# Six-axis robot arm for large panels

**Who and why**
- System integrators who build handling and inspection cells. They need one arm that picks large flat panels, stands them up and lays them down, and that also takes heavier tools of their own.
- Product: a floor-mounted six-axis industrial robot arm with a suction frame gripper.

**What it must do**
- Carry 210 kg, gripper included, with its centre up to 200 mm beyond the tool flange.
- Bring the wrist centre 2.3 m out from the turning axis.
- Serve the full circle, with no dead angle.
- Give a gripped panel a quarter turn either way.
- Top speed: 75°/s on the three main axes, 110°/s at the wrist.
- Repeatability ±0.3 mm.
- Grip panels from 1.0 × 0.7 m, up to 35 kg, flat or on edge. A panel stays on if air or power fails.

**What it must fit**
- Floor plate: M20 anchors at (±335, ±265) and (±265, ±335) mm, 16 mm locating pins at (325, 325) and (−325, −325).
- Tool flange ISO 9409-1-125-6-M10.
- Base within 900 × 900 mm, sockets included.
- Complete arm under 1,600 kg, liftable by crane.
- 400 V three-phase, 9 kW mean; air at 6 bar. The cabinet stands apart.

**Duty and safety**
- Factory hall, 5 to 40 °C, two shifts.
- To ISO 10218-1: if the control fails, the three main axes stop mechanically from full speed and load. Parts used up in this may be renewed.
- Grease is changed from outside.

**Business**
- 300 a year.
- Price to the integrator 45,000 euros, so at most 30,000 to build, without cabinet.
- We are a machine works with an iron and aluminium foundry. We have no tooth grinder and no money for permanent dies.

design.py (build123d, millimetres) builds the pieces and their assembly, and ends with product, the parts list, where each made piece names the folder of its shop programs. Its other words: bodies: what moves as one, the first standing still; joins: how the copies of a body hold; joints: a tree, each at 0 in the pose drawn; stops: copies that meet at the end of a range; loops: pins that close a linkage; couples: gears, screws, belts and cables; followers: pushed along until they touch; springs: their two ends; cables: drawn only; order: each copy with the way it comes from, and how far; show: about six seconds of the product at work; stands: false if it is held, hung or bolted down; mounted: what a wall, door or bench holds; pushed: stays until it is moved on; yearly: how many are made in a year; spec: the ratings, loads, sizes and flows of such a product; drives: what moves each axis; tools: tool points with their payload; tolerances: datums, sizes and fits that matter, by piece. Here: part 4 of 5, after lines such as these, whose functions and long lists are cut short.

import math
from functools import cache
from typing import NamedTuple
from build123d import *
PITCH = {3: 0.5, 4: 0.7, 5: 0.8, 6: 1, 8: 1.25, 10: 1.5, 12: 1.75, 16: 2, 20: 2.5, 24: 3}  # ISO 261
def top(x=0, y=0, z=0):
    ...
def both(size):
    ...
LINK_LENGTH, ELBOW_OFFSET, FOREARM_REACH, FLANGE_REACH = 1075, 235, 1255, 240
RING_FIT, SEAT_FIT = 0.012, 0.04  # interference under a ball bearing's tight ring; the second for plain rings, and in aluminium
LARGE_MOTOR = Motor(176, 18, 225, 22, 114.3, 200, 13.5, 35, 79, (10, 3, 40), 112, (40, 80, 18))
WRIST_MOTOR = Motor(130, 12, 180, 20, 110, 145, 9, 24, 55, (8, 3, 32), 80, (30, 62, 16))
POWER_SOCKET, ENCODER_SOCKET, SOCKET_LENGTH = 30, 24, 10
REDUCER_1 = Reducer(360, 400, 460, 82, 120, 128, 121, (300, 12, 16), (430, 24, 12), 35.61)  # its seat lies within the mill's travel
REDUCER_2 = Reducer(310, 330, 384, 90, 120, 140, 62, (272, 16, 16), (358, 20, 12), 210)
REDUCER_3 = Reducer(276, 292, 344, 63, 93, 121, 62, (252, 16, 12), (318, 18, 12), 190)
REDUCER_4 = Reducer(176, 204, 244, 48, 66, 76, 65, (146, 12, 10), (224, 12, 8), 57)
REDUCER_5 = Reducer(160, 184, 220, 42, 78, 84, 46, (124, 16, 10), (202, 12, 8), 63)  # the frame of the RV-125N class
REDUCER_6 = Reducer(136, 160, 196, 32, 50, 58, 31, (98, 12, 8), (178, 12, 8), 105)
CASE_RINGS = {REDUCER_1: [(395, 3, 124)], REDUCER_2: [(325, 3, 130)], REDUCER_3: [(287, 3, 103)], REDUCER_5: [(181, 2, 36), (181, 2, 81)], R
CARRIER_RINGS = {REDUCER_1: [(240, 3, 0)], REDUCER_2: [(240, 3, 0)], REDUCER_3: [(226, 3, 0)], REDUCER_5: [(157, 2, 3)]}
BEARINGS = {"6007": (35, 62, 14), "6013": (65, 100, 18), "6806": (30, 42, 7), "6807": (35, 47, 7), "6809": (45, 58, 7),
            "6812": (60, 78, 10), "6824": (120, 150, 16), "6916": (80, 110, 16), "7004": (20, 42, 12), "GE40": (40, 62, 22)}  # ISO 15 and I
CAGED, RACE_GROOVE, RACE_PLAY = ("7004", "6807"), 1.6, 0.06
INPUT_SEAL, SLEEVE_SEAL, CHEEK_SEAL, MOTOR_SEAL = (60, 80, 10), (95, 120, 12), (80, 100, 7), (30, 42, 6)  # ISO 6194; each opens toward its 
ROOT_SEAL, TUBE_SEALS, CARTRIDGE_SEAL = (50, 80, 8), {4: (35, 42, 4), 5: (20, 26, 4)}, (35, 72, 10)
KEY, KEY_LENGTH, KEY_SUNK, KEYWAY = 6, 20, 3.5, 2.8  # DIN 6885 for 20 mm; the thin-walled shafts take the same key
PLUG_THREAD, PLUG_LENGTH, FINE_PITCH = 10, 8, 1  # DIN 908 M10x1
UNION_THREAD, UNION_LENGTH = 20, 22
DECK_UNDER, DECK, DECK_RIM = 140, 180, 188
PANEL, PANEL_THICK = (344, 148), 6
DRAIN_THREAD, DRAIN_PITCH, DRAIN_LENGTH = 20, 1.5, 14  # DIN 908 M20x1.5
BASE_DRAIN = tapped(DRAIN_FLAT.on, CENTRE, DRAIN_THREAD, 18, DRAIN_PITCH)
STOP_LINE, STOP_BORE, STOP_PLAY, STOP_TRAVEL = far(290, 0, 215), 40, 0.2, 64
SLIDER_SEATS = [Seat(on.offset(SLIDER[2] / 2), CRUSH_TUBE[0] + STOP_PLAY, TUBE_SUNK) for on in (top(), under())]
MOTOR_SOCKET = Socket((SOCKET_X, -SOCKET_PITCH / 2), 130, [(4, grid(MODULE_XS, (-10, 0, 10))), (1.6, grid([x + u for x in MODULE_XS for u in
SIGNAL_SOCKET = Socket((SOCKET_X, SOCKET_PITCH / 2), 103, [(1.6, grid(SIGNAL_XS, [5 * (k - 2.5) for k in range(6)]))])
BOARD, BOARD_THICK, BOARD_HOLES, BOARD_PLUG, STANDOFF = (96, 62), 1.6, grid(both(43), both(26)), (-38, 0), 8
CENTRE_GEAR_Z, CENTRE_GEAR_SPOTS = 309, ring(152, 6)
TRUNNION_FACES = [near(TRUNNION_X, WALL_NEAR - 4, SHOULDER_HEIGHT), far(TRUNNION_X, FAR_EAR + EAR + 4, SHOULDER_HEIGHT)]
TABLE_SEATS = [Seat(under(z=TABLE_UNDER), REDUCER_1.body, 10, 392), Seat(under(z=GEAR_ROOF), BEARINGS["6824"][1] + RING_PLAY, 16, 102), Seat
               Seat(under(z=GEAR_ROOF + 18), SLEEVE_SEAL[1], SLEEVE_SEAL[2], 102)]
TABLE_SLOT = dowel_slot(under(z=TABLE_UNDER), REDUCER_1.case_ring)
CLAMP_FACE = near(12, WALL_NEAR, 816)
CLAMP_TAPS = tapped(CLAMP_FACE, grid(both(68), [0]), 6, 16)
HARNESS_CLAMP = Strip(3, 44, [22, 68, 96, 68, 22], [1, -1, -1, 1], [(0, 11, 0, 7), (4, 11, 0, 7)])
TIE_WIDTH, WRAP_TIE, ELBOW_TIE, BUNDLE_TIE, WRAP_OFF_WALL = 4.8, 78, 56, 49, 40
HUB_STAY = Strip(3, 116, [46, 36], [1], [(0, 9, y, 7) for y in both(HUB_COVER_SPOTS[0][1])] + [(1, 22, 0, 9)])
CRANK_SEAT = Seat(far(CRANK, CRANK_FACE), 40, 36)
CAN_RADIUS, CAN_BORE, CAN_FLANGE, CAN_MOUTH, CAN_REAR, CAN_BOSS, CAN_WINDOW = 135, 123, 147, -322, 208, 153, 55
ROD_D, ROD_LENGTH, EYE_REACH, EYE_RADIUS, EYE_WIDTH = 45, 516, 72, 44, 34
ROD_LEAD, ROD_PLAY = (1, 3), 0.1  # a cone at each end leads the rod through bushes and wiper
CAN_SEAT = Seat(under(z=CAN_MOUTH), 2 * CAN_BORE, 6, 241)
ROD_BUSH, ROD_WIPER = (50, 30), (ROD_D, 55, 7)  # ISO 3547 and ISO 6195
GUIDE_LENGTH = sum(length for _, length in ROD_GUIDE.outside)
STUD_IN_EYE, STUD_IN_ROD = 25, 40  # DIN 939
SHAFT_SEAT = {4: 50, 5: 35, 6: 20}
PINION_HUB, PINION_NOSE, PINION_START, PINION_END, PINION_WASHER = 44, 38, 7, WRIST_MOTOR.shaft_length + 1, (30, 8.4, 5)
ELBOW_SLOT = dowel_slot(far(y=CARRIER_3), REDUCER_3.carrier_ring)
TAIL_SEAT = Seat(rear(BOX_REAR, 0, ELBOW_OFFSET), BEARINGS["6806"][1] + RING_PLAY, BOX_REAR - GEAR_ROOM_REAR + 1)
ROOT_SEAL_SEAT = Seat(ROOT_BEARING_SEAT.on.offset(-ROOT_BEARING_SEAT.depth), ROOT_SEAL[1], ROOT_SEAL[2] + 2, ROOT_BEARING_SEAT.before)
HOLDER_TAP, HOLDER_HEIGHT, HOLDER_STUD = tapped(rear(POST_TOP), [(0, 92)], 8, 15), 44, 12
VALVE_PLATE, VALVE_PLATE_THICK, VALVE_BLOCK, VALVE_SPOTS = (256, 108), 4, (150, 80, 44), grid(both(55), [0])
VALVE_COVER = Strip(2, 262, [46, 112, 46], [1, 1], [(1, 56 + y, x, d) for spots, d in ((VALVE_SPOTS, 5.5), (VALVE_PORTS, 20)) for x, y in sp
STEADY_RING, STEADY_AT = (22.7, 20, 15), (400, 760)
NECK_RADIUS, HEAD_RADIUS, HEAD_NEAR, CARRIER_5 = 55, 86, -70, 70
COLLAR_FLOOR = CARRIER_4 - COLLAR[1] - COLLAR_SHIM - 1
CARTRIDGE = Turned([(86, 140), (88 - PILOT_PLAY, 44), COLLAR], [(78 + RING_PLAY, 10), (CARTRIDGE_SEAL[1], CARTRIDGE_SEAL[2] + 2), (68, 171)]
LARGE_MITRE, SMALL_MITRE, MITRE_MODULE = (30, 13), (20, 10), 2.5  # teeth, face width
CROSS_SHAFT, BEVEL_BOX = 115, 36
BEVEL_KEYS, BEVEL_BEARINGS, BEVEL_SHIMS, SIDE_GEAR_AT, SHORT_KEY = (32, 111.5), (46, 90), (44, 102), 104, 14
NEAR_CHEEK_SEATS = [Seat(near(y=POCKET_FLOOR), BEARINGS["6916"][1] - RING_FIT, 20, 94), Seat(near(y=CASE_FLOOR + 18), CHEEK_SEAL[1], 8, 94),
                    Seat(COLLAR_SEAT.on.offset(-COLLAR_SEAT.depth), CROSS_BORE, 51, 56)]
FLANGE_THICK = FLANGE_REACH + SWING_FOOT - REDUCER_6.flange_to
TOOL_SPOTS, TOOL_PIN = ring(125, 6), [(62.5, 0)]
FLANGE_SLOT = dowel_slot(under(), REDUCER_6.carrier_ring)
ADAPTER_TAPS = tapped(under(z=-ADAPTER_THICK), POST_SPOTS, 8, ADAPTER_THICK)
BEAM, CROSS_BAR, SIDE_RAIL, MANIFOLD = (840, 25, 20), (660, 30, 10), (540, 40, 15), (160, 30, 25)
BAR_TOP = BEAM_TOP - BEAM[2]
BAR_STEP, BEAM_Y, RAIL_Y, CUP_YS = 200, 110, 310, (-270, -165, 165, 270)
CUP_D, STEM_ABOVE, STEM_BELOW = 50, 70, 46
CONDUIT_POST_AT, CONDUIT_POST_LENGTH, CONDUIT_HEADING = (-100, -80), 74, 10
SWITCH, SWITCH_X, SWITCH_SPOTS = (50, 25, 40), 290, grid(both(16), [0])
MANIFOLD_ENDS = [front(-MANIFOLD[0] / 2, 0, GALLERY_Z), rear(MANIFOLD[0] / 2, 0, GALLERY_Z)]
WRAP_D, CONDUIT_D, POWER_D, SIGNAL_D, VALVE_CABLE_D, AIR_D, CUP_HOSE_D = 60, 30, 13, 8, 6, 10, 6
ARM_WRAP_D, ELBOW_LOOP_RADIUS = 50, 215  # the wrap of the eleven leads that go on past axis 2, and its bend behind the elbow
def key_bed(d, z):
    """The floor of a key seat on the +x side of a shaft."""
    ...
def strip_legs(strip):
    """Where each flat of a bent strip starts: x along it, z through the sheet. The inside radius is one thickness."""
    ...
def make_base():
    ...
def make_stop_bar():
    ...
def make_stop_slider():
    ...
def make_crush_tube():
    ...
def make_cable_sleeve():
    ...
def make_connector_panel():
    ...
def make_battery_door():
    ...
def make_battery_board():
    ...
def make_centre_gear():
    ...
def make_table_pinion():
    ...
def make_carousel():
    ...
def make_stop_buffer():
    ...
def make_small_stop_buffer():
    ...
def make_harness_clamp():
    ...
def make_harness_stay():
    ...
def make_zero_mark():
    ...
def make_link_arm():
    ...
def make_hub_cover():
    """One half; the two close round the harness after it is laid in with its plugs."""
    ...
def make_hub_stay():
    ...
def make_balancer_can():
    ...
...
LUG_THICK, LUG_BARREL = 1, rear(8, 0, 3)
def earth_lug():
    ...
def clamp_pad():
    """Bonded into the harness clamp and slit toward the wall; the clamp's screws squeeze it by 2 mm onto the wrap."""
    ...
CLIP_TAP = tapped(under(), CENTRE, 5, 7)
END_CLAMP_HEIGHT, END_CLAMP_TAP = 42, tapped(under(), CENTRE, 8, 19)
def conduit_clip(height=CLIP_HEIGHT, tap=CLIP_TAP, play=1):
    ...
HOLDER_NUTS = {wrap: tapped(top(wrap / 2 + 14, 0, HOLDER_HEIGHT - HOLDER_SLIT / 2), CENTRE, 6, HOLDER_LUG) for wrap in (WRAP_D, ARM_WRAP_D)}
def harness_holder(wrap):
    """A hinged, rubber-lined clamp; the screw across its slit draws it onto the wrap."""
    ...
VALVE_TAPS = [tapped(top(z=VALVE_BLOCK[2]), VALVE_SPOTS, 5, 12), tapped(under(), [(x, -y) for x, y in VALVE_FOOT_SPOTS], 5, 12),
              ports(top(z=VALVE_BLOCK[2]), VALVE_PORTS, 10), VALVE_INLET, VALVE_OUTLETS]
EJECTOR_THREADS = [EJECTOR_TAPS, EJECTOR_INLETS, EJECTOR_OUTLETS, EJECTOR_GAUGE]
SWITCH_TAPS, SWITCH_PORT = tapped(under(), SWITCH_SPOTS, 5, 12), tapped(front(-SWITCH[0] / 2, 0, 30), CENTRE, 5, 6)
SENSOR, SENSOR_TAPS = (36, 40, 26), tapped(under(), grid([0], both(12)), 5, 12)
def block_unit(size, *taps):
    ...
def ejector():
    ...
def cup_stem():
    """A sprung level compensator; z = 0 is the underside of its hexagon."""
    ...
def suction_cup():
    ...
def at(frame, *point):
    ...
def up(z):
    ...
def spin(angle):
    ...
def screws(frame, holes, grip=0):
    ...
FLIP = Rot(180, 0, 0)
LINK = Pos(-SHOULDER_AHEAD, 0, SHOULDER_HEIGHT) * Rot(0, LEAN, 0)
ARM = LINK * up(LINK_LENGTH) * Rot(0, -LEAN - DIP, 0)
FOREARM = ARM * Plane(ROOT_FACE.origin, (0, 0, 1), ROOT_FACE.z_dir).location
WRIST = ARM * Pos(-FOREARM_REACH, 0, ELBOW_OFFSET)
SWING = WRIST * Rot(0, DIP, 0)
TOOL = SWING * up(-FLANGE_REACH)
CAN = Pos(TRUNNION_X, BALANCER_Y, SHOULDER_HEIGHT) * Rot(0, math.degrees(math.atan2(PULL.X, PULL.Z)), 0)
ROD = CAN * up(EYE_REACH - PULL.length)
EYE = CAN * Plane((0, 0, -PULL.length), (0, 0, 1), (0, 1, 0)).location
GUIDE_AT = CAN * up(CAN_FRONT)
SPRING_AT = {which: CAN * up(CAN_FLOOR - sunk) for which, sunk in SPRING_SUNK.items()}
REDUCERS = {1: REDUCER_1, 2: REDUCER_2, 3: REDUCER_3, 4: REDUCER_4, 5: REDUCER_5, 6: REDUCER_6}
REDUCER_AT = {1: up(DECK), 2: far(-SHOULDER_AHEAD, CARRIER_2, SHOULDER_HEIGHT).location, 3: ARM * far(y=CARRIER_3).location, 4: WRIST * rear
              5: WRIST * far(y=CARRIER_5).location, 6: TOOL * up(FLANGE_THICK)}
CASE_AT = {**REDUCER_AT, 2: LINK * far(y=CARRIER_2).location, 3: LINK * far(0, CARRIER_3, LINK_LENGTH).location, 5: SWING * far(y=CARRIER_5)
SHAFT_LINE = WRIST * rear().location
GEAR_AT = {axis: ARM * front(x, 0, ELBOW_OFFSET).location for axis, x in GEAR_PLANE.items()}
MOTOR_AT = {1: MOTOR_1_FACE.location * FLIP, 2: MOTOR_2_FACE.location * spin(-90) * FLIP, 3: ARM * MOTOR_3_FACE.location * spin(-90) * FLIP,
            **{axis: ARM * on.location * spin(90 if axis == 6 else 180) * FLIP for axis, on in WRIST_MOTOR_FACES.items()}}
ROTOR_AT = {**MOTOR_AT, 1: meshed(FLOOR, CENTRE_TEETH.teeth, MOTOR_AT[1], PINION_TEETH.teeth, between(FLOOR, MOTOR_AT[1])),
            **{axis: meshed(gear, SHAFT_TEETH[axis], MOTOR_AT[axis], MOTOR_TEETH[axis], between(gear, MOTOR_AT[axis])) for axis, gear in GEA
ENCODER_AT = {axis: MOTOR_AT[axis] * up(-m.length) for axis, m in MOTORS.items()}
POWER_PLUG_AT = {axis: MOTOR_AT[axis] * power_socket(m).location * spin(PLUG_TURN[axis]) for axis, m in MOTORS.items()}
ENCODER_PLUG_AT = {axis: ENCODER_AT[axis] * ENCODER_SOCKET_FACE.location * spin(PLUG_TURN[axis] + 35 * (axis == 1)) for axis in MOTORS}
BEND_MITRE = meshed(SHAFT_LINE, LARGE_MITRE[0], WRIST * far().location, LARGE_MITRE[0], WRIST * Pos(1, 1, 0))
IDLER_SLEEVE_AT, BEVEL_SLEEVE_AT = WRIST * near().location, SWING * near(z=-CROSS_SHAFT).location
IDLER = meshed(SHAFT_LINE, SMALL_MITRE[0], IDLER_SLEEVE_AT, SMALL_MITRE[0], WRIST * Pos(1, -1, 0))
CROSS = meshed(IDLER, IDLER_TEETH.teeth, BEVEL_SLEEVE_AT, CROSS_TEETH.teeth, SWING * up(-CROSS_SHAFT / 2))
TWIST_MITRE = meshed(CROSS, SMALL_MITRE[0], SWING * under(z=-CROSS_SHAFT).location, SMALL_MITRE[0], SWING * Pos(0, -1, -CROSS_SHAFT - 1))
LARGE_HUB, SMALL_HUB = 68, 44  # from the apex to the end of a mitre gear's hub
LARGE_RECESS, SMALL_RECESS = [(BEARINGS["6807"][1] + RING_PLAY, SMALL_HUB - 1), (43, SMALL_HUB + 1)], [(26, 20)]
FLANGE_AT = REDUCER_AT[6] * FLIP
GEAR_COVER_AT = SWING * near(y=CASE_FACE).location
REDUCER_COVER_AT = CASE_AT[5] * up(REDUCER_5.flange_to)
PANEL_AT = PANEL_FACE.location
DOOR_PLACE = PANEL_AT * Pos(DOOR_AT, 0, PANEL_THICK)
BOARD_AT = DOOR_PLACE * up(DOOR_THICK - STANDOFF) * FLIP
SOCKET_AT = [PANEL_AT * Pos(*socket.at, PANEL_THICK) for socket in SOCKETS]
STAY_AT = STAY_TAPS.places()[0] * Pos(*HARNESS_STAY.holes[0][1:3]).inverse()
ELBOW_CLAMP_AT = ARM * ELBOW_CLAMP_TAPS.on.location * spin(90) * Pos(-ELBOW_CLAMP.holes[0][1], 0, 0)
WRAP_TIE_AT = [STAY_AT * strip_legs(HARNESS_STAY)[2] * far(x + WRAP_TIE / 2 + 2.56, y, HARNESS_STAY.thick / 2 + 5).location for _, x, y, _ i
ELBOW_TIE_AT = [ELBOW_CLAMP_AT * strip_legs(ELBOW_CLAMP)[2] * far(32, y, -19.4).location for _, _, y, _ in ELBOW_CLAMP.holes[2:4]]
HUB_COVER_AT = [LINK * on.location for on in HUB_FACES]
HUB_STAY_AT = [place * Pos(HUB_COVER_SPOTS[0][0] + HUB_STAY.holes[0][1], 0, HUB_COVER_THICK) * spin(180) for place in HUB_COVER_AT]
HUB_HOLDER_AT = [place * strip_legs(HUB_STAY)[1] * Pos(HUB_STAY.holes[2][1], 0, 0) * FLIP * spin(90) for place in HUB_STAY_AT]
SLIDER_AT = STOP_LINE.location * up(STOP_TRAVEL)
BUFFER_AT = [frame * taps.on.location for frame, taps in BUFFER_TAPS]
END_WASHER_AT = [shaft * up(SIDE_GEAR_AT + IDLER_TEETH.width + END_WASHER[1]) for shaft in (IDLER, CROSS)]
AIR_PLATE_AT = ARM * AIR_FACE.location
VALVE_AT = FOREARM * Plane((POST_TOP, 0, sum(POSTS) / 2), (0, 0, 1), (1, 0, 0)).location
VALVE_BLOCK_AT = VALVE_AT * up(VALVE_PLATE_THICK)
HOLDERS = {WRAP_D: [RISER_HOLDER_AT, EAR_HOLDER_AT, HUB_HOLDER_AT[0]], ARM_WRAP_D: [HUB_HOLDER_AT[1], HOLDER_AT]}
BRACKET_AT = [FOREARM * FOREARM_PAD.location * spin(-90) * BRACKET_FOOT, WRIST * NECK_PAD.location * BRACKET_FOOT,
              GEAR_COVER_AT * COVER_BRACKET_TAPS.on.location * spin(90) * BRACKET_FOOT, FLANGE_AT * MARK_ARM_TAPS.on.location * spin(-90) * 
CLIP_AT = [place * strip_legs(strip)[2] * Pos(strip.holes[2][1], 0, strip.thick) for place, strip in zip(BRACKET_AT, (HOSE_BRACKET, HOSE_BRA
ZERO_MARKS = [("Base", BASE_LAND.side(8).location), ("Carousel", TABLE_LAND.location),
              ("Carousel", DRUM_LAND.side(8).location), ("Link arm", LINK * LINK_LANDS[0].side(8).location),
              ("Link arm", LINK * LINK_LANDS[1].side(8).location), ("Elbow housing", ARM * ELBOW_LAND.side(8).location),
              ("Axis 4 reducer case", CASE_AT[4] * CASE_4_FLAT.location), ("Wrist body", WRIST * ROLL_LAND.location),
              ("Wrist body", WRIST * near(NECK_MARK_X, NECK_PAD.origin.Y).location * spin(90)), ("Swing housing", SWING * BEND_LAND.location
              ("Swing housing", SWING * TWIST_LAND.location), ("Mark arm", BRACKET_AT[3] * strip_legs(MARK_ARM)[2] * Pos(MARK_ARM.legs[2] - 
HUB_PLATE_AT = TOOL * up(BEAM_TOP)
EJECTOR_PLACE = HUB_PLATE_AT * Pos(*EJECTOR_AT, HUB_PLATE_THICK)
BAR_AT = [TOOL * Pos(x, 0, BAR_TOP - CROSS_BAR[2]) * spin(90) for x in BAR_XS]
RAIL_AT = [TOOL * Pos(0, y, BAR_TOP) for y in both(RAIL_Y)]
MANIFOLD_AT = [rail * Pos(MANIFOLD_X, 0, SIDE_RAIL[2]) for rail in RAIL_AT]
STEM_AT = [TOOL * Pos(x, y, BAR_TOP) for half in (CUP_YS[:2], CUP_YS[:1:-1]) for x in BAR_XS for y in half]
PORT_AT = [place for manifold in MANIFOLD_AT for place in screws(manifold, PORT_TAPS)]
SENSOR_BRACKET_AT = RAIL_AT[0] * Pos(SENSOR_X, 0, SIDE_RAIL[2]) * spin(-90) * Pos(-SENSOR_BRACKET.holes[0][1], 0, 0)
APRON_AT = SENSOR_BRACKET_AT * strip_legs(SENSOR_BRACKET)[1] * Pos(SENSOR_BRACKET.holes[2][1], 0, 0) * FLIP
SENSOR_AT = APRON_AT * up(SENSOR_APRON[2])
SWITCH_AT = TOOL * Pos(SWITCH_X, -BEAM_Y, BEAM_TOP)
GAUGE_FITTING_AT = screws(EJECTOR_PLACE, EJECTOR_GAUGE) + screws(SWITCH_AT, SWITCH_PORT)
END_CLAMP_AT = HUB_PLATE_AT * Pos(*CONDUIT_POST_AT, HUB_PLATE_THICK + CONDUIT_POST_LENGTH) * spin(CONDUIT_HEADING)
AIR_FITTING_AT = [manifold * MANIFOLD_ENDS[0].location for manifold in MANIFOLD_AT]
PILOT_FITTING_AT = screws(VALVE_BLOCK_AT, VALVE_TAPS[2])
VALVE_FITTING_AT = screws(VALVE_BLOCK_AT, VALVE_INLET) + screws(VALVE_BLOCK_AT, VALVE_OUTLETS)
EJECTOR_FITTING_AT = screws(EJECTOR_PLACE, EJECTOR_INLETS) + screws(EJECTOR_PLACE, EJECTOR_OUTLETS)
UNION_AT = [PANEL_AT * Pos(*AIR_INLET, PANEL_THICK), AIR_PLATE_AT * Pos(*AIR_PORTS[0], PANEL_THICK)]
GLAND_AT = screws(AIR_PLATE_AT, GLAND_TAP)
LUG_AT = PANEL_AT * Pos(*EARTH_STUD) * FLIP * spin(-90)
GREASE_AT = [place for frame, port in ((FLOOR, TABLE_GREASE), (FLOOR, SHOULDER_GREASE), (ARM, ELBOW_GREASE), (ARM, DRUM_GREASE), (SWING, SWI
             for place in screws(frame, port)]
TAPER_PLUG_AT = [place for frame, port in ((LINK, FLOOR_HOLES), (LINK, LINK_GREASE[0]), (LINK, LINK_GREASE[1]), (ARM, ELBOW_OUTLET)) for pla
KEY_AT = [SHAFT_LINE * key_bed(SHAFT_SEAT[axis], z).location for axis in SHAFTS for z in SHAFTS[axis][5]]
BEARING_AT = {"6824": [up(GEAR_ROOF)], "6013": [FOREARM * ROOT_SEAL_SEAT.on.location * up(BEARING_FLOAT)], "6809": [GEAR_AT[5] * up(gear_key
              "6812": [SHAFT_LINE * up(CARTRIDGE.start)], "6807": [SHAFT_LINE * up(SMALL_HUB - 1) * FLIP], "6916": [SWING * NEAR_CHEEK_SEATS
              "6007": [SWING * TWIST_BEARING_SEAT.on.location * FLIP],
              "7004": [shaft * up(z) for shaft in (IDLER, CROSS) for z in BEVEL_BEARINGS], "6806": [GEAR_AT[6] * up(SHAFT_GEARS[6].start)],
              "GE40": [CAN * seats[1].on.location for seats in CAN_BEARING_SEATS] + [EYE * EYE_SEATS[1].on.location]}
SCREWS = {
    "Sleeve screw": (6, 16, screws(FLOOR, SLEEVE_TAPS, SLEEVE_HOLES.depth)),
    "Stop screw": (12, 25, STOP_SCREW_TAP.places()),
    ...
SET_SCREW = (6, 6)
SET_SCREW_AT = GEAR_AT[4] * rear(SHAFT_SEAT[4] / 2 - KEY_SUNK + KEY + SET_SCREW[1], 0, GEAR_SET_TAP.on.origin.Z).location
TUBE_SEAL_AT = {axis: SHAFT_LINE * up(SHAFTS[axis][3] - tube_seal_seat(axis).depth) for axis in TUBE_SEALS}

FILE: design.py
def each(places, shape):
    return [shape.moved(place) for place in places]


def screwed(name):
    d, length, places = SCREWS[name]
    return each(places, cap_screw(d, length))


def o_rings(rings, places, *axes):
    return [places[axis] * o_ring(*size) for axis in axes for size in rings[REDUCERS[axis]]]


def large(places):
    return [places[axis] for axis in (1, 2, 3)]


def small(places):
    return [places[axis] for axis in (4, 5, 6)]


if __name__ == "__main__":
    assembly = Compound(children=[
        make_base(),  # Base-1
        up(DECK) * make_cable_sleeve(),  # Cable sleeve-1
        PANEL_AT * make_connector_panel(),  # Connector panel-1
        SOCKET_AT[0] * panel_socket(MOTOR_SOCKET),  # Motor socket-1
        SOCKET_AT[1] * panel_socket(SIGNAL_SOCKET),  # Signal socket-1
        BASE_DRAIN.on.location * screw_plug(DRAIN_THREAD, DRAIN_LENGTH),  # Drain plug-1
        STOP_LINE.location * make_stop_bar(),  # Stop bar-1
        SLIDER_AT * make_stop_slider(),  # Stop slider-1
        *each([SLIDER_AT * seat.on.location * up(-seat.depth) for seat in SLIDER_SEATS], make_crush_tube()),  # Crush tube
        LUG_AT * earth_lug(),  # Earth lug-1
        LUG_AT * up(LUG_THICK) * nut(6, 10, 5.2),  # Earth nut-1
        DOOR_PLACE * make_battery_door(),  # Battery door-1
        *each([BOARD_AT * Pos(x, y, -STANDOFF) for x, y in BOARD_HOLES], tube(4.2, 3, STANDOFF)),  # Standoff
        BOARD_AT * make_battery_board(),  # Battery board-1
        CASE_AT[1] * reducer_case(REDUCER_1),  # Axis 1 reducer case-1
        REDUCER_AT[1] * reducer_carrier(REDUCER_1),  # Axis 1 reducer carrier-1
        REDUCER_AT[1] * reducer_1_input(),  # Axis 1 reducer input-1
        up(CENTRE_GEAR_Z) * make_centre_gear(),  # Centre gear-1
        ROTOR_AT[1] * make_table_pinion(),  # Table pinion-1
        make_carousel(),  # Carousel-1
        TABLE_SEATS[3].on.location * up(-SLEEVE_SEAL[2]) * lip_seal(*SLEEVE_SEAL),  # Sleeve seal-1
        CLAMP_TAPS.places()[0] * Pos(-HARNESS_CLAMP.holes[0][1], 0, 0) * make_harness_clamp(),  # Harness clamp-1
        CLAMP_FACE.location * clamp_pad(),  # Clamp pad-1
        STAY_AT * make_harness_stay(),  # Harness stay-1
        *each(WRAP_TIE_AT, cable_tie(WRAP_TIE)),  # Cable tie
        *each([place for _, place in ZERO_MARKS], make_zero_mark()),  # Zero mark
        *each(large(MOTOR_AT), stator(LARGE_MOTOR)),  # Large motor stator
        *each(large(ROTOR_AT), rotor(LARGE_MOTOR)),  # Large motor rotor
        *each([place * up(z) for place in large(MOTOR_AT) for z in motor_bearing_seats(LARGE_MOTOR)], motor_bearing(LARGE_MOTOR)),  # Large motor bearing
        *each(large(MOTOR_AT), brake(LARGE_MOTOR)),  # Large motor brake
        *each(large(ENCODER_AT), encoder()),  # Large motor encoder
        *each([place * up(10) for place in large(MOTOR_AT)], lip_seal(*INPUT_SEAL)),  # Input seal
        CASE_AT[2] * reducer_case(REDUCER_2),  # Axis 2 reducer case-1
        REDUCER_AT[2] * reducer_carrier(REDUCER_2),  # Axis 2 reducer carrier-1
        ROTOR_AT[2] * input_gear(REDUCER_2),  # Axis 2 reducer input-1
        LINK * make_link_arm(),  # Link arm-1
        *each([place * spin(angle) for place in HUB_COVER_AT for angle in (0, 180)], make_hub_cover()),  # Hub cover
        HUB_COVER_AT[0] * grommet(WRAP_D),  # Grommet-1
        HUB_COVER_AT[1] * grommet(ARM_WRAP_D),  # Small grommet-1
        *each(HUB_STAY_AT, make_hub_stay()),  # Hub stay
        *each([place * up(-HUB_STAY.thick) * FLIP for place in HUB_HOLDER_AT], nut(8, 13, 6.8)),  # Holder nut
        *each([place * FLIP for place in BUFFER_AT[:2]], make_stop_buffer()),  # Stop buffer
        *each([place * FLIP for place in BUFFER_AT[2:]], make_small_stop_buffer()),  # Small stop buffer
        *each(GREASE_AT, screw_plug()),  # Grease plug
        *each(TAPER_PLUG_AT, set_screw(PLUG_THREAD, PLUG_LENGTH)),  # Taper plug
        *each([TABLE_SLOT.on.location, ARM * ELBOW_SLOT.on.location], dowel(12)),  # Reducer dowel
        CAN * make_balancer_can(),  # Balancer can-1
        CAN * CAN_SEAT.on.location * make_balancer_cap(),  # Balancer cap-1
        CAN * up(CAN_REAR) * make_balancer_cover(),  # Balancer cover-1
        GUIDE_AT * make_rod_guide(),  # Rod guide-1
        *each([GUIDE_AT * up(z) for z in (ROD_WIPER[2], GUIDE_LENGTH - ROD_BUSH[1])], tube(ROD_BUSH[0], ROD_D + ROD_PLAY, ROD_BUSH[1])),  # Rod bush
        GUIDE_AT * tube(ROD_WIPER[1], ROD_WIPER[0], ROD_WIPER[2]),  # Rod wiper-1
        SPRING_AT["outer"] * make_outer_spring(),  # Outer spring-1
        SPRING_AT["middle"] * make_middle_spring(),  # Middle spring-1
        SPRING_AT["inner"] * make_inner_spring(),  # Inner spring-1
        ROD * make_balancer_rod(),  # Balancer rod-1
        ROD * up(ROD_LENGTH) * make_balancer_piston(),  # Balancer piston-1
        ROD * pin(20, -STUD_IN_EYE, STUD_IN_ROD),  # Rod stud-1
        EYE * make_rod_eye(),  # Rod eye-1
        *each([on.location * FLIP for on in TRUNNION_FACES], make_trunnion_pin()),  # Trunnion pin
        LINK * CRANK_SEAT.on.location * make_crank_pin(),  # Crank pin-1
        LINK * CRANK_SEAT.on.location * make_crank_spacer(),  # Crank spacer-1
        CASE_AT[3] * reducer_case(REDUCER_3),  # Axis 3 reducer case-1
        REDUCER_AT[3] * reducer_carrier(REDUCER_3),  # Axis 3 reducer carrier-1
        ROTOR_AT[3] * input_gear(REDUCER_3),  # Axis 3 reducer input-1
        ARM * make_elbow_housing(),  # Elbow housing-1
        ARM * TAIL_SEAT.on.location * pin(TAIL_SEAT.d, -9, -2),  # Bore seal cap-1
        AIR_PLATE_AT * make_air_plate(),  # Air plate-1
        *each(GLAND_AT, cable_gland()),  # Cable gland
        ELBOW_CLAMP_AT * make_elbow_clamp(),  # Elbow clamp-1
        *each(ELBOW_TIE_AT, cable_tie(ELBOW_TIE)),  # Short cable tie
        *each(small(MOTOR_AT), stator(WRIST_MOTOR)),  # Wrist motor stator
        *each(small(ROTOR_AT), rotor(WRIST_MOTOR)),  # Wrist motor rotor
        *each([place * up(z) for place in small(MOTOR_AT) for z in motor_bearing_seats(WRIST_MOTOR)], motor_bearing(WRIST_MOTOR)),  # Wrist motor bearing
        *each(small(MOTOR_AT), brake(WRIST_MOTOR)),  # Wrist motor brake
        *each(small(ENCODER_AT), encoder()),  # Wrist motor encoder
        *each([place * up(-MOTOR_SEAL[2] / 2) for place in small(MOTOR_AT)], lip_seal(*MOTOR_SEAL)),  # Wrist motor seal
        *each(POWER_PLUG_AT.values(), elbow_plug(POWER_SOCKET)),  # Power plug
        *each(ENCODER_PLUG_AT.values(), elbow_plug(ENCODER_SOCKET)),  # Signal plug
        ROTOR_AT[4] * make_roll_pinion(),  # Roll pinion-1
        ROTOR_AT[5] * make_bend_pinion(),  # Bend pinion-1
        ROTOR_AT[6] * make_twist_pinion(),  # Twist pinion-1
        *each([place * up(PINION_END) for place in small(ROTOR_AT)], tube(*PINION_WASHER)),  # Pinion washer
        GEAR_AT[4] * make_roll_gear(),  # Roll gear-1
        GEAR_AT[5] * make_bend_gear(),  # Bend gear-1
        GEAR_AT[6] * make_twist_gear(),  # Twist gear-1
        SET_SCREW_AT * set_screw(*SET_SCREW),  # Set screw-1
        FOREARM * ROOT_SEAL_SEAT.on.location * up(-ROOT_SEAL_SEAT.depth) * lip_seal(*ROOT_SEAL),  # Root seal-1
        TUBE_SEAL_AT[4] * lip_seal(*TUBE_SEALS[4]),  # Outer tube seal-1
        TUBE_SEAL_AT[5] * lip_seal(*TUBE_SEALS[5]),  # Middle tube seal-1
        SHAFT_LINE * up(CARTRIDGE.start + sum(length for _, length in CARTRIDGE.inside[:2])) * FLIP * lip_seal(*CARTRIDGE_SEAL),  # Cartridge seal-1
        SHAFT_LINE * make_outer_shaft(),  # Outer shaft-1
        SHAFT_LINE * make_middle_shaft(),  # Middle shaft-1
        SHAFT_LINE * make_inner_shaft(),  # Inner shaft-1
        *each([SHAFT_LINE * up(z + 0.1) for z in STEADY_AT], tube(*STEADY_RING)),  # Steady ring
        *each(KEY_AT, parallel_key(KEY_LENGTH)),  # Shaft key
        FOREARM * make_forearm(),  # Forearm-1
        VALVE_AT * make_valve_plate(),  # Valve plate-1
        VALVE_BLOCK_AT * block_unit(VALVE_BLOCK, *VALVE_TAPS),  # Valve block-1
        VALVE_BLOCK_AT * up(VALVE_BLOCK[2] + VALVE_COVER.thick) * spin(90) * FLIP * (strip_legs(VALVE_COVER)[1] * Pos(VALVE_COVER.legs[1] / 2, 0, 0)).inverse() * make_valve_cover(),  # Valve cover-1
        *each(BRACKET_AT[:2], make_hose_bracket()),  # Hose bracket
        BRACKET_AT[2] * make_cover_bracket(),  # Cover bracket-1
        *each(CLIP_AT, conduit_clip()),  # Conduit clip
        *each(HOLDERS[WRAP_D], harness_holder(WRAP_D)),  # Harness holder
        *each(HOLDERS[ARM_WRAP_D], harness_holder(ARM_WRAP_D)),  # Small harness holder
        CASE_AT[4] * reducer_case(REDUCER_4),  # Axis 4 reducer case-1
        REDUCER_AT[4] * reducer_carrier(REDUCER_4),  # Axis 4 reducer carrier-1
        REDUCER_AT[4] * reducer_4_input(),  # Axis 4 reducer input-1
        WRIST * make_wrist_body(),  # Wrist body-1
        SHAFT_LINE * make_bevel_cartridge(),  # Bevel cartridge-1
        SHAFT_LINE * up(COLLAR_FLOOR) * make_cartridge_shim(),  # Cartridge shim-1
        SHAFT_LINE * make_middle_spacer(),  # Middle spacer-1
        SHAFT_LINE * make_inner_spacer(),  # Inner spacer-1
        *each([SHAFT_LINE, BEND_MITRE], mitre_gear(*LARGE_MITRE, 60 + RING_FIT, LARGE_HUB, SHAFT_SEAT[5], LARGE_RECESS)),  # Large mitre gear
        *each([SHAFT_LINE, IDLER, CROSS, TWIST_MITRE], mitre_gear(*SMALL_MITRE, 35 + RING_FIT, SMALL_HUB, SHAFT_SEAT[6], SMALL_RECESS)),  # Small mitre gear
        CASE_AT[5] * reducer_case(REDUCER_5),  # Axis 5 reducer case-1
        REDUCER_AT[5] * reducer_carrier(REDUCER_5),  # Axis 5 reducer carrier-1
        BEND_MITRE * stub_input(REDUCER_5, SHAFT_SEAT[5], (LARGE_HUB, CARRIER_5 + REDUCER_5.length), (SMALL_HUB + 1, LARGE_HUB)),  # Axis 5 reducer input-1
        SWING * make_swing_housing(),  # Swing housing-1
        SWING * NEAR_CHEEK_SEATS[1].on.location * up(-CHEEK_SEAL[2] - 0.3) * lip_seal(*CHEEK_SEAL),  # Cheek seal-1
        IDLER_SLEEVE_AT * make_idler_sleeve(),  # Idler sleeve-1
        BEVEL_SLEEVE_AT * make_bevel_sleeve(),  # Bevel sleeve-1
        *each([IDLER, CROSS], make_bevel_shaft()),  # Bevel shaft
        *each([IDLER, CROSS], make_bearing_spacer()),  # Bearing spacer
        *each(END_WASHER_AT, end_washer()),  # End washer
        *each(END_WASHER_AT, sunk_screw(6, 16)),  # Washer screw
        *each([shaft * key_bed(20, z).location for shaft in (IDLER, CROSS) for z in BEVEL_KEYS], parallel_key(SHORT_KEY)),  # Short key
        *each([shaft * up(z) for shaft in (IDLER, CROSS) for z in BEVEL_SHIMS], tube(28, 20.1, 2)),  # Shim ring
        IDLER * up(SIDE_GEAR_AT) * make_idler_gear(),  # Idler gear-1
        CROSS * up(SIDE_GEAR_AT) * make_cross_gear(),  # Cross gear-1
        GEAR_COVER_AT * make_gear_cover(),  # Gear cover-1
        REDUCER_COVER_AT * make_reducer_cover(),  # Reducer cover-1
        CASE_AT[6] * reducer_case(REDUCER_6),  # Axis 6 reducer case-1
        REDUCER_AT[6] * reducer_carrier(REDUCER_6),  # Axis 6 reducer carrier-1
        TWIST_MITRE * stub_input(REDUCER_6, SHAFT_SEAT[6], (SMALL_HUB, FLANGE_REACH - FLANGE_THICK - CROSS_SHAFT - 20.1), (20, SMALL_HUB)),  # Axis 6 reducer input-1
        FLANGE_AT * make_tool_flange(),  # Tool flange-1

        FLANGE_AT * FLANGE_SLOT.on.location * dowel(8),  # Flange dowel-1
        BRACKET_AT[3] * make_mark_arm(),  # Mark arm-1
        *o_rings(CASE_RINGS, CASE_AT, 1),  # O-ring 395
        *o_rings(CASE_RINGS, CASE_AT, 2),  # O-ring 325
        *o_rings(CASE_RINGS, CASE_AT, 3),  # O-ring 287
        *o_rings(CASE_RINGS, CASE_AT, 5),  # O-ring 181
        *o_rings(CARRIER_RINGS, REDUCER_AT, 1, 2),  # O-ring 240
        *o_rings(CARRIER_RINGS, REDUCER_AT, 3),  # O-ring 226
        *(o_rings(CARRIER_RINGS, REDUCER_AT, 5) + o_rings(CASE_RINGS, CASE_AT, 6)),  # O-ring 157
        *each([CASE_AT[1] * up(z) for z in main_bearing_size(REDUCER_1)[3]], main_bearing(REDUCER_1)),  # Axis 1 main bearing
        *each([CASE_AT[2] * up(z) for z in main_bearing_size(REDUCER_2)[3]], main_bearing(REDUCER_2)),  # Axis 2 main bearing
        *each([CASE_AT[3] * up(z) for z in main_bearing_size(REDUCER_3)[3]], main_bearing(REDUCER_3)),  # Axis 3 main bearing
        *each([CASE_AT[4] * up(z) for z in main_bearing_size(REDUCER_4)[3]], main_bearing(REDUCER_4)),  # Axis 4 main bearing
        *each([CASE_AT[5] * up(z) for z in main_bearing_size(REDUCER_5)[3]], main_bearing(REDUCER_5)),  # Axis 5 main bearing
        *each([CASE_AT[6] * up(z) for z in main_bearing_size(REDUCER_6)[3]], main_bearing(REDUCER_6)),  # Axis 6 main bearing
        *each(BEARING_AT["7004"], inner_ring("7004")),  # Bearing 7004 inner ring
        *each(BEARING_AT["7004"], outer_ring("7004")),  # Bearing 7004 outer ring
        *each(BEARING_AT["7004"], ball_cage("7004")),  # Bearing 7004 ball cage
        *each(BEARING_AT["6806"], inner_ring("6806")),  # Bearing 6806 inner ring
        *each(BEARING_AT["6806"], outer_ring("6806")),  # Bearing 6806 outer ring
        *each(BEARING_AT["6007"], inner_ring("6007")),  # Bearing 6007 inner ring
        *each(BEARING_AT["6007"], outer_ring("6007")),  # Bearing 6007 outer ring
        *each(BEARING_AT["6013"], inner_ring("6013")),  # Bearing 6013 inner ring
        *each(BEARING_AT["6013"], outer_ring("6013")),  # Bearing 6013 outer ring
        *each(BEARING_AT["6807"], inner_ring("6807")),  # Bearing 6807 inner ring
        *each(BEARING_AT["6807"], outer_ring("6807")),  # Bearing 6807 outer ring
        *each(BEARING_AT["6807"], ball_cage("6807")),  # Bearing 6807 ball cage
        *each(BEARING_AT["6809"], inner_ring("6809")),  # Bearing 6809 inner ring
        *each(BEARING_AT["6809"], outer_ring("6809")),  # Bearing 6809 outer ring
        *each(BEARING_AT["6812"], inner_ring("6812")),  # Bearing 6812 inner ring
        *each(BEARING_AT["6812"], outer_ring("6812")),  # Bearing 6812 outer ring
        *each(BEARING_AT["6824"], inner_ring("6824")),  # Bearing 6824 inner ring
        *each(BEARING_AT["6824"], outer_ring("6824")),  # Bearing 6824 outer ring
        *each(BEARING_AT["6916"], inner_ring("6916")),  # Bearing 6916 inner ring
        *each(BEARING_AT["6916"], outer_ring("6916")),  # Bearing 6916 outer ring
        *each(BEARING_AT["GE40"], inner_ring("GE40")),  # Bearing GE40 inner ring
        *each(BEARING_AT["GE40"], outer_ring("GE40")),  # Bearing GE40 outer ring
        TOOL * make_gripper_adapter(),  # Gripper adapter-1
        TOOL * Pos(*TOOL_PIN[0], -10) * pin(10, 0, 20),  # Tool dowel-1
        *each(screws(TOOL, ADAPTER_TAPS), make_gripper_post()),  # Gripper post
        HUB_PLATE_AT * make_hub_plate(),  # Hub plate-1
        *each([TOOL * Pos(0, y, BAR_TOP) for y in both(BEAM_Y)], make_gripper_beam()),  # Gripper beam
        *each(BAR_AT, make_cross_bar()),  # Cross bar
        *each(RAIL_AT, make_side_rail()),  # Side rail
        *each(MANIFOLD_AT, make_manifold()),  # Manifold
        *each([manifold * MANIFOLD_ENDS[1].location for manifold in MANIFOLD_AT], screw_plug()),  # Manifold plug
        *each(PORT_AT + GAUGE_FITTING_AT, air_fitting(5, CUP_HOSE_D)),  # Port fitting
        *each(AIR_FITTING_AT + PILOT_FITTING_AT + VALVE_FITTING_AT + EJECTOR_FITTING_AT, air_fitting(PLUG_THREAD, AIR_D)),  # Air fitting
        *each(UNION_AT, bulkhead_union()),  # Bulkhead union
        *each([place * up(-PANEL_THICK) * FLIP for place in UNION_AT], nut(UNION_THREAD, 24, 5)),  # Bulkhead nut
        *each([place * up(-CROSS_BAR[2]) * FLIP for place in STEM_AT], nut(12, 18, 6)),  # Stem nut
        *each(STEM_AT, cup_stem()),  # Cup stem
        *each([place * up(-CROSS_BAR[2] - STEM_BELOW) for place in STEM_AT], suction_cup()),  # Suction cup
        EJECTOR_PLACE * ejector(),  # Vacuum ejector-1
        SWITCH_AT * block_unit(SWITCH, SWITCH_TAPS, SWITCH_PORT),  # Vacuum switch-1
        END_CLAMP_AT * up(-CONDUIT_POST_LENGTH) * make_conduit_post(),  # Conduit post-1
        END_CLAMP_AT * conduit_clip(END_CLAMP_HEIGHT, END_CLAMP_TAP, 0),  # Conduit end clamp-1
        SENSOR_BRACKET_AT * make_sensor_bracket(),  # Sensor bracket-1
        APRON_AT * make_sensor_apron(),  # Sensor apron-1
        SENSOR_AT * block_unit(SENSOR, SENSOR_TAPS),  # Distance sensor-1
        *screwed("Sleeve screw"),  # Sleeve screw
        *screwed("Stop screw"),  # Stop screw
        *screwed("Carrier screw"),  # Carrier screw
        *screwed("Centre gear screw"),  # Centre gear screw
        *screwed("Turntable screw"),  # Turntable screw
        *screwed("End screw"),  # End screw
        *screwed("Pinion screw"),  # Pinion screw
        *screwed("Large motor screw"),  # Large motor screw
        *screwed("Case screw"),  # Case screw
        *screwed("Elbow screw"),  # Elbow screw
        *screwed("Buffer screw"),  # Buffer screw
        *screwed("Trunnion screw"),  # Trunnion screw
        *screwed("Balancer cap screw"),  # Balancer cap screw
        *screwed("Balancer cover screw"),  # Balancer cover screw
        *screwed("Piston screw"),  # Piston screw
        *screwed("Guide screw"),  # Guide screw
        *screwed("Crank screw"),  # Crank screw
        *screwed("Hub cover screw"),  # Hub cover screw
        *screwed("Holder screw"),  # Holder screw
        *screwed("Panel screw"),  # Panel screw
        *screwed("Earth screw"),  # Earth screw
        *screwed("Bonding screw"),  # Bonding screw
        *screwed("Clamp screw"),  # Clamp screw
        *screwed("Stay screw"),  # Stay screw
        *screwed("Socket screw"),  # Socket screw
        *screwed("Door screw"),  # Door screw
        *screwed("Board screw"),  # Board screw
        *screwed("Wrist motor screw"),  # Wrist motor screw
        *screwed("Forearm screw"),  # Forearm screw
        *screwed("Collar screw"),  # Collar screw
        *screwed("Idler sleeve screw"),  # Idler sleeve screw
        *screwed("Bevel sleeve screw"),  # Bevel sleeve screw
        *screwed("Neck screw"),  # Neck screw
        *screwed("Head screw"),  # Head screw
        *screwed("Wrist case screw"),  # Wrist case screw
        *screwed("Bend case screw"),  # Bend case screw
        *screwed("Flange screw"),  # Flange screw
        *screwed("Gear cover screw"),  # Gear cover screw
        *screwed("Bracket screw"),  # Bracket screw
        *screwed("Clip screw"),  # Clip screw
        *screwed("Valve plate screw"),  # Valve plate screw
        *screwed("Valve screw"),  # Valve screw
        *screwed("Adapter screw"),  # Adapter screw
        *screwed("Post screw"),  # Post screw
        *screwed("Beam screw"),  # Beam screw
        *screwed("Bar screw"),  # Bar screw
        *screwed("Ejector screw"),  # Ejector screw
        *screwed("End clamp screw"),  # End clamp screw
        *screwed("Switch screw"),  # Switch screw
        *screwed("Manifold screw"),  # Manifold screw
        *screwed("Sensor screw"),  # Sensor screw
    ])


# ================================================================ pieces

ORANGE = "#e8500f paint"
IRON, GEAR_STEEL, SHAFT_STEEL, TOUGH_STEEL = "ductile iron", "case-hardening steel 16MnCr5", "steel C45", "alloy steel 42CrMo4"
PLATE_STEEL, ALUMINIUM, SHEET_ALUMINIUM = "mild steel S235", "aluminium 6061-T6", "aluminium 5052-H32"

MADE = [
    (IRON, ORANGE, ["Base", "Carousel", "Link arm", "Balancer can", "Elbow housing", "Wrist body", "Swing housing"]),
    (GEAR_STEEL, "steel", ["Centre gear", "Table pinion", "Roll pinion", "Bend pinion", "Twist pinion", "Roll gear", "Bend gear", "Twist gear", "Idler gear", "Cross gear"]),
    (SHAFT_STEEL, "steel", ["Cable sleeve", "Outer shaft", "Middle shaft", "Inner shaft", "Bevel cartridge", "Idler sleeve", "Bevel sleeve", "Balancer piston", "Crank spacer",
                            "Middle spacer", "Inner spacer", "Rod guide", "Bearing spacer"]),
    ("structural steel S355", ORANGE, ["Rod eye", "Balancer cap"]),
    (SHAFT_STEEL, "zinc steel", ["Stop slider"]),
    (TOUGH_STEEL, "zinc steel", ["Stop bar"]),
    ("aluminium 6063-T6", "aluminium", ["Crush tube"]),
    ("structural steel S355", "zinc steel", ["Stop buffer", "Small stop buffer"]),
    (TOUGH_STEEL, "steel", ["Bevel shaft", "Crank pin", "Tool flange"]),
    (TOUGH_STEEL, ORANGE, ["Trunnion pin"]),
    ("hardened shaft steel", "chrome", ["Balancer rod"]),
    ("spring steel", "blackened steel", ["Outer spring", "Middle spring", "Inner spring"]),
    (PLATE_STEEL, ORANGE, ["Connector panel", "Battery door", "Harness clamp", "Harness stay", "Hub cover", "Hub stay", "Balancer cover", "Air plate", "Elbow clamp"]),
    ("stainless steel 304", "stainless steel", ["Hose bracket", "Cover bracket", "Mark arm", "Zero mark", "Cartridge shim"]),
    ("aluminium A356", ORANGE, ["Forearm", "Gear cover"]),
    (SHAFT_STEEL, ORANGE, ["Reducer cover"]),
    (ALUMINIUM, "aluminium", ["Valve plate", "Gripper adapter", "Gripper post", "Conduit post", "Hub plate", "Gripper beam", "Cross bar", "Side rail", "Manifold"]),
    (SHEET_ALUMINIUM, "#dcdcdc paint", ["Valve cover", "Sensor bracket", "Sensor apron"]),
    ("FR4", "green", ["Battery board"]),
]


def thread(male, d, pitch, on, start, end):
    return {"male": male, "d": d, "pitch": pitch, "from": at(on.location, 0, 0, start), "to": at(on.location, 0, 0, end)}


def bought(name, finish, grams, threads=(), material="steel"):
    return {"bought": name, "finish": finish, "material": material, "grams": grams, "threads": list(threads)}


def motor_pieces(kind, name, m, grams):
    return {f"{kind} stator": bought(name, "#141416 paint", grams[0], [thread(True, POWER_SOCKET, 1.5, power_socket(m), 0, SOCKET_LENGTH)]),
            f"{kind} rotor": bought(name, "steel", grams[1], ROTOR_TAPS[m].threads()),
            f"{kind} bearing": bought(name, "steel", grams[4]),
            f"{kind} brake": bought(name, "#34363a paint", grams[2]),
            f"{kind} encoder": bought(name, "#45474b paint", grams[3], [thread(True, ENCODER_SOCKET, 1.5, ENCODER_SOCKET_FACE, 0, SOCKET_LENGTH)], "aluminium")}


def reducer_pieces(axis, size, grams):
    r, name = REDUCERS[axis], f"cycloidal reducer {size}, ratio {REDUCERS[axis].ratio}"
    return {f"Axis {axis} reducer case": bought(name, "#141416 paint" if axis == 4 else ORANGE, grams[0], case_holes(r).threads() if axis == 1 else ()),
            f"Axis {axis} reducer carrier": bought(name, "steel", grams[1], carrier_holes(r).threads() if carrier_holes(r).tapped else ()),
            f"Axis {axis} reducer input": bought(name, "steel", grams[2], CENTRE_HUB_TAPS.threads() if axis == 1 else ()),
            f"Axis {axis} main bearing": bought(name, "steel", grams[3])}


PAINTED_SCREWS = ["Carrier", "Turntable", "Elbow", "Forearm", "Trunnion", "Clamp", "Stay", "Balancer cover", "Hub cover", "Gear cover"]
BRIGHT_SCREWS = ["Large motor", "Panel", "Door", "Bracket", "Valve", "Bar", "Beam", "Sensor", "Manifold", "Bonding", "Stop"]
SCREW_FINISH = {f"{kind} screw": finish for kinds, finish in ((PAINTED_SCREWS, ORANGE), (BRIGHT_SCREWS, "zinc steel")) for kind in kinds}
BEARING_GRAMS = {"6007": 150, "6013": 440, "6806": 26, "6807": 30, "6809": 40, "6812": 110, "6824": 570, "6916": 380, "7004": 68, "GE40": 300}
BEARING_NAMES = {**{name: f"ball bearing {name} C3" for name in BEARINGS},
                 "7004": "angular contact ball bearing 7004, matched for a light preload", "GE40": "spherical plain bearing GE40, PTFE-lined"}

PIECES = {
    **{name: {"folder": name.lower().replace(" ", "_"), "material": material, "finish": finish} for material, finish, names in MADE for name in names},
    **{name: {"bought": f"ISO4762 M{d}x{length}", "finish": SCREW_FINISH.get(name, "blackened steel")} for name, (d, length, _) in SCREWS.items()},
    **motor_pieces("Large motor", "AC servo motor 400 V 5.5 kW, 35 N m at 1500 rpm, 90 N m peak, 3000 rpm at most, with thermal protector, 24 V brake 45 N m and absolute encoder", LARGE_MOTOR, (15500, 8000, 2600, 500, 370)),
    **motor_pieces("Wrist motor", "AC servo motor 400 V 3 kW, 11 N m, 3000 rpm, with thermal protector, 24 V brake 16 N m and absolute encoder", WRIST_MOTOR, (6300, 3200, 1300, 500, 200)),
    **reducer_pieces(1, "3900 N m, hollow", (24000, 55000, 3800, 2600)), **reducer_pieces(2, "7000 N m", (14500, 72000, 1900, 1200)),
    **reducer_pieces(3, "5400 N m", (10500, 47200, 1850, 690)), **reducer_pieces(4, "1250 N m, hollow, sealed and greased for life", (5000, 11500, 1200, 550)),
    **reducer_pieces(5, "1250 N m", (5800, 10700, 1200, 500)), **reducer_pieces(6, "780 N m", (2800, 5500, 260, 270)),
    **{f"Bearing {name} {side} ring": bought(BEARING_NAMES[name], "steel", round(BEARING_GRAMS[name] * share)) for name in BEARINGS for side, share in (("inner", 0.3), ("outer", 0.5 if name in CAGED else 0.7))},
    **{f"Bearing {name} ball cage": bought(BEARING_NAMES[name], "steel", round(BEARING_GRAMS[name] * 0.2)) for name in CAGED},
    **{f"O-ring {bore}": {"bought": f"ORING {bore}x{cord}"} for rings in (*CASE_RINGS.values(), *CARRIER_RINGS.values()) for bore, cord, _ in rings},
    "Large mitre gear": bought("ground mitre gear, module 2.5, 30 teeth, bore 35 with keyway, hub and recess ground to order", "steel", 600),
    "Small mitre gear": bought("ground mitre gear, module 2.5, 20 teeth, bore 20 with keyway, hub and face ground to order", "steel", 180),
    "Power plug": bought("elbow plug MS3108, 6 poles, 46 A", "#33352c paint", 190, [thread(False, POWER_SOCKET, 1.5, top(), 0, SOCKET_LENGTH + 2)], "aluminium"),
    "Signal plug": bought("elbow plug MS3108, 10 poles, 5 A", "#33352c paint", 100, [thread(False, ENCODER_SOCKET, 1.5, top(), 0, SOCKET_LENGTH + 2)], "aluminium"),
    "Motor socket": bought("heavy-duty modular connector, bulkhead housing 24B, 18 contacts 40 A and 24 contacts 10 A", "#8d9094 paint", 290, material="aluminium"),
    "Signal socket": bought("heavy-duty connector, bulkhead housing 16B, 72 gold crimp contacts 10 A", "#8d9094 paint", 230, material="aluminium"),
    "Input seal": bought("rotary shaft lip seal 60x80x10", "black rubber", 30, material="rubber FKM"),
    "Sleeve seal": bought("rotary shaft lip seal 95x120x12", "black rubber", 70, material="rubber FKM"),
    "Cheek seal": bought("rotary shaft lip seal 80x100x7", "black rubber", 30, material="rubber FKM"),
    "Root seal": bought("rotary shaft lip seal 50x80x8", "black rubber", 40, material="rubber FKM"),
    "Outer tube seal": bought("slim rotary shaft lip seal 35x42x4", "black rubber", 3, material="rubber FKM"),
    "Middle tube seal": bought("slim rotary shaft lip seal 20x26x4", "black rubber", 2, material="rubber FKM"),
    "Cartridge seal": bought("rotary shaft lip seal 35x72x10", "black rubber", 45, material="rubber FKM"),
    "Pinion washer": bought("shaft end washer 8.4x30x5, hardened", "blackened steel", 25),
    "Wrist motor seal": bought("rotary shaft lip seal 30x42x6", "black rubber", 7, material="rubber FKM"),
    "Rod wiper": bought("metal-cased rod wiper ISO 6195 45x55x7", "black rubber", 12, material="rubber NBR"),
    "Rod bush": bought("wrapped bush ISO 3547 45x50x30, PTFE-lined", "bronze", 85),
    "Steady ring": {**bought("slit guide ring 20x22.7x15, cut from PTFE guide tape", "#6b4a2b plastic", 4, material="PTFE"), "flexible": True},
    "Bore seal cap": bought("bore sealing cap 42x7", "black rubber", 14, material="rubber NBR"),
    "Grommet": bought("slit cable grommet 60x76x4", "black rubber", 25, material="rubber EPDM"),
    "Small grommet": bought("slit cable grommet 50x76x4", "black rubber", 35, material="rubber EPDM"),
    "Drain plug": bought("screw plug DIN 908 M20x1.5", ORANGE, 42, [thread(True, DRAIN_THREAD, DRAIN_PITCH, top(), 0, -DRAIN_LENGTH)]),
    "Taper plug": bought("taper plug DIN 906 M10x1", ORANGE, 4, [thread(True, PLUG_THREAD, FINE_PITCH, top(), 0, -PLUG_LENGTH)]),
    "Grease plug": bought("screw plug DIN 908 M10x1", ORANGE, 7, [thread(True, PLUG_THREAD, FINE_PITCH, top(), 0, -PLUG_LENGTH)]),
    "Manifold plug": bought("screw plug DIN 908 M10x1, brass", "brass", 7, [thread(True, PLUG_THREAD, FINE_PITCH, top(), 0, -PLUG_LENGTH)], "brass"),
    "Shaft key": bought("parallel key DIN 6885 A 6x6x20", "steel", 5),
    "Short key": bought("parallel key DIN 6885 A 6x6x14", "steel", 4),
    "Shim ring": bought("shim ring DIN 988 20x28x2", "steel", 3),
    "Set screw": {"bought": "ISO4026 M6x6"},
    "End washer": bought("countersunk shaft end washer 28x5 for M6, hardened", "blackened steel", 21),
    "Washer screw": {"bought": "ISO10642 M6x16"},
    "Rod stud": bought("stud DIN 939 M20x40, class 10.9, rolled thread, coated with thread lock", "blackened steel", 135, [thread(True, 20, PITCH[20], top(), -STUD_IN_EYE, STUD_IN_ROD)]),
    "Reducer dowel": {"bought": "ISO2338 12x30"},
    "Flange dowel": {"bought": "ISO2338 8x16"},
    "Holder nut": {"bought": "ISO4032 M8", "finish": "zinc steel"},
    "Tool dowel": {"bought": "ISO2338 10x20"},
    "Standoff": {"bought": "STANDOFF M3x8"},
    "Cable tie": {**bought("cable tie 4.8 x 300", "black plastic", 2.5, material="PA6"), "flexible": True},
    "Short cable tie": {**bought("cable tie 4.8 x 250", "black plastic", 2, material="PA6"), "flexible": True},
    "Cable gland": bought("cable gland M12x1.5", "nickel", 16, [thread(True, 12, GLAND_TAP.pitch, top(), 0, -8)], "brass"),
    "Conduit clip": bought("conduit holder NW29", "black plastic", 20, CLIP_TAP.threads(), "PA6"),
    "Conduit end clamp": bought("conduit holder NW29 with a rib that grips the corrugation, M8 insert", "black plastic", 32, END_CLAMP_TAP.threads(), "PA6"),
    **{name: bought(f"hinged, rubber-lined pipe clamp {wrap} with M8 stud", "blackened steel", grams, [thread(True, 8, PITCH[8], top(), 0, -HOLDER_STUD), *HOLDER_NUTS[wrap].threads()])
       for name, wrap, grams in (("Harness holder", WRAP_D, 210), ("Small harness holder", ARM_WRAP_D, 195))},
    "Valve block": bought("solenoid valve terminal 24 V 4 W with two 3/2 valves, for drive air and blow-off", "#9fc3dc paint", 900, [t for taps in VALVE_TAPS for t in taps.threads()], "aluminium"),
    "Vacuum ejector": bought("multi-stage vacuum ejector with silencer, two circuits with non-return valves, and a blow-off port that feeds both on the cups' side of them",
                             "#2a2c30 paint", 470, [t for taps in EJECTOR_THREADS for t in taps.threads()], "aluminium"),
    "Vacuum switch": bought("vacuum switch with display, 24 V 1 W", "#e4e4e0 plastic", 60, SWITCH_TAPS.threads() + SWITCH_PORT.threads(), "PBT-GF30"),
    "Distance sensor": bought("laser distance sensor 24 V 1 W", "#55585c paint", 70, SENSOR_TAPS.threads(), "aluminium"),
    "Air fitting": bought("push-in fitting M10x1, hose 10", "nickel", 18, [thread(True, PLUG_THREAD, FINE_PITCH, top(), 0, -PLUG_LENGTH)], "brass"),
    "Bulkhead union": bought("push-in bulkhead union M20x1, hose 10", "nickel", 48, [thread(True, UNION_THREAD, FINE_PITCH, top(), 0, -UNION_LENGTH)], "brass"),
    "Bulkhead nut": bought("lock nut M20x1, 24 across", "nickel", 8, [thread(False, UNION_THREAD, FINE_PITCH, top(), 0, 5)], "brass"),
    "Stem nut": {"bought": "ISO4035 M12x1", "finish": "zinc steel"},
    "Earth nut": {"bought": "ISO4032 M6", "finish": "zinc steel"},
    "Earth lug": bought("ring terminal DIN 46234 6-6", "tin", 2, material="copper"),
    "Clamp pad": bought("slit rubber clamp insert for a 60 mm bundle", "black rubber", 260, material="rubber EPDM"),
    "Port fitting": bought("push-in fitting M5, hose 6", "brass", 5, [thread(True, 5, 0.8, top(), 0, -4)], "brass"),
    "Cup stem": bought("sprung level compensator M12x1", "nickel", 70, [thread(True, 12, FINE_PITCH, top(), 0, -CROSS_BAR[2] - 8), thread(True, 8, 1.25, top(z=-CROSS_BAR[2] - STEM_BELOW), 10, 0)], "brass"),
    "Suction cup": bought("bellows suction cup 50 mm with M8 insert", "black rubber", 22, [thread(False, 8, 1.25, top(), 9, -1)], "rubber NBR"),
}


# ================================================================ bodies

def n(piece, *numbers):
    """Names of copies: n("Pin", 3) is the third, n("Pin", 1, 4) the first four, n("Pin") the only one, or all of a kind of screw."""
    first, last = (numbers[0], numbers[-1]) if numbers else (1, len(SCREWS[piece][2]) if piece in SCREWS else 1)
    return [f"{piece}-{k}" for k in range(first, last + 1)]


def names(*pieces):
    return [copy for piece in pieces for copy in (n(piece) if isinstance(piece, str) else n(*piece))]


def inner(bearing, *numbers):
    return (f"Bearing {bearing} inner ring", *numbers)


def outer(bearing, *numbers):
    return (f"Bearing {bearing} outer ring", *numbers)


def cage(bearing, *numbers):
    return (f"Bearing {bearing} ball cage", *numbers)


def motor(axis, part):
    return (f"{'Large' if axis < 4 else 'Wrist'} motor {part}", (axis - 1) % 3 + 1)


def motor_screws(axis):
    name, k = motor(axis, "screw")
    return name, 4 * k - 3, 4 * k


def motor_bearings(axis):
    name, k = motor(axis, "bearing")
    return [(name, 2 * k - 1), (name, 2 * k)]


def motor_case(axis):
    return [motor(axis, "stator"), motor(axis, "brake"), motor(axis, "encoder"), motor_screws(axis), ("Power plug", axis), ("Signal plug", axis)]


def case(axis):
    return [f"Axis {axis} reducer case", (f"Axis {axis} main bearing", 1, 2)]


def hose_holder(k):
    return [("Hose bracket", k) if k < 3 else "Cover bracket", ("Conduit clip", k), ("Clip screw", k), ("Bracket screw", 2 * k - 1, 2 * k)]


def bevel_shaft_set(k):
    return [("Bevel shaft", k), ("Small mitre gear", k + 1), ("Short key", 2 * k - 1, 2 * k), ("Shim ring", 2 * k - 1, 2 * k), inner("7004", 2 * k - 1, 2 * k),
            ("Bearing spacer", k), ("End washer", k), ("Washer screw", k)]


def buffer(k):
    """The buffers of axes 2 and 3, two each, with a screw apiece."""
    return [("Stop buffer", k) if k < 3 else ("Small stop buffer", k - 2), ("Buffer screw", k)]


def pinion_clamp(axis):
    return [("Pinion washer", axis - 3), ("Pinion screw", axis - 3)]


BODIES = {
    "base": names("Base"),
    "stop slider": names("Stop slider", ("Crush tube", 1, 2)),
    "carousel": names("Carousel", *case(1), *motor_case(1), *motor_case(2), *motor_bearings(1), *motor_bearings(2),
                      "Axis 2 reducer carrier", "Turntable screw", ("Carrier screw", 13, 28), outer("6824"), "Sleeve seal",
                      ("Input seal", 1, 2), "Harness clamp", "Clamp pad", "O-ring 395", ("O-ring 240", 2), ("Clamp screw", 1, 2), *buffer(1), *buffer(2), ("Grease plug", 1, 3), ("Trunnion pin", 1, 2),
                      "Trunnion screw", inner("GE40", 1, 2), "Harness stay", "Stay screw", ("Cable tie", 1, 2), "Reducer dowel", ("Zero mark", 2, 3), "Bonding screw",
                      ("Harness holder", 2), ("Holder screw", 2)),
    "centre gear": names("Axis 1 reducer input", "Centre gear", "Centre gear screw", inner("6824")),
    "rotor 1": names(motor(1, "rotor"), "Table pinion", ("End screw", 1)),
    "rotor 2": names(motor(2, "rotor"), "Axis 2 reducer input", ("End screw", 2)),
    "link arm": names("Link arm", *case(2), *case(3), "Case screw", ("Hub cover", 1, 4), "Grommet", "Small grommet", "Hub cover screw", ("Taper plug", 1, 6), "Crank pin", "Crank spacer",
                      "Crank screw", inner("GE40", 3), ("Zero mark", 4, 5), "O-ring 325", "O-ring 287",
                      ("Hub stay", 1, 2), ("Harness holder", 3), "Small harness holder", ("Holder screw", 3, 4), ("Holder nut", 1, 2)),
    "balancer": names("Balancer can", "Balancer cap", "Balancer cap screw", "Balancer cover", "Balancer cover screw", "Rod guide", "Guide screw", ("Rod bush", 1, 2), "Rod wiper",
                      "Outer spring", "Middle spring", "Inner spring", outer("GE40", 1, 2)),
    "balancer rod": names("Balancer rod", "Balancer piston", "Piston screw", "Rod stud", "Rod eye", outer("GE40", 3)),
    "forearm": names("Elbow housing", "Axis 3 reducer carrier", "Elbow screw", *motor_case(3), *motor_case(4), *motor_case(5), *motor_case(6), *motor_bearings(3), *motor_bearings(4),
                     motor_bearings(5)[1], ("Input seal", 3), ("Wrist motor seal", 1, 3), *buffer(3), *buffer(4), ("Reducer dowel", 2), ("Zero mark", 6, 7),
                     ("Grease plug", 4, 5), ("Taper plug", 7), "Bore seal cap", outer("6806"), "Air plate", ("Panel screw", 7, 10), ("Cable gland", 1, 2), "Elbow clamp",
                     ("Bulkhead union", 2), ("Bulkhead nut", 2), "O-ring 226", "Root seal",
                     ("Clamp screw", 3, 4), "Forearm", "Forearm screw", outer("6013"), *case(4), ("Wrist case screw", 1, 12), "Valve plate", "Valve block", "Valve cover",
                     "Valve plate screw", "Valve screw", ("Small harness holder", 2), ("Holder screw", 5), *hose_holder(1), ("Short cable tie", 1, 2), ("Air fitting", 3, 7)),
    "rotor 3": names(motor(3, "rotor"), "Axis 3 reducer input", ("End screw", 3)),
    "rotor 4": names(motor(4, "rotor"), "Roll pinion", *pinion_clamp(4)),
    "rotor 5": names(motor(5, "rotor"), "Bend pinion", *pinion_clamp(5)),
    "rotor 6": names(motor(6, "rotor"), "Twist pinion", *pinion_clamp(6)),
    "outer shaft": names("Outer shaft", "Axis 4 reducer input", "Roll gear", ("Shaft key", 1, 2), "Set screw", "Outer tube seal", inner("6013"), outer("6809")),
    "middle shaft": names("Middle shaft", "Middle spacer", "Large mitre gear", "Bend gear", ("Shaft key", 3, 4), "Middle tube seal",
                          inner("6809"), inner("6812"), outer("6807")),
    "inner shaft": names("Inner shaft", "Inner spacer", "Small mitre gear", "Twist gear", ("Shaft key", 5, 6), inner("6807"), inner("6806"), ("Steady ring", 1, 2)),
    "wrist": names("Wrist body", "Axis 4 reducer carrier", "Neck screw", "Bevel cartridge", outer("6812"), "Axis 5 reducer carrier", "Head screw", "Idler sleeve", outer("7004", 1, 2),
                   "Idler sleeve screw", "Cartridge seal", cage("7004", 2), inner("6916"), *hose_holder(2), "O-ring 157", "Cartridge shim", "Collar screw", ("Zero mark", 8, 9)),
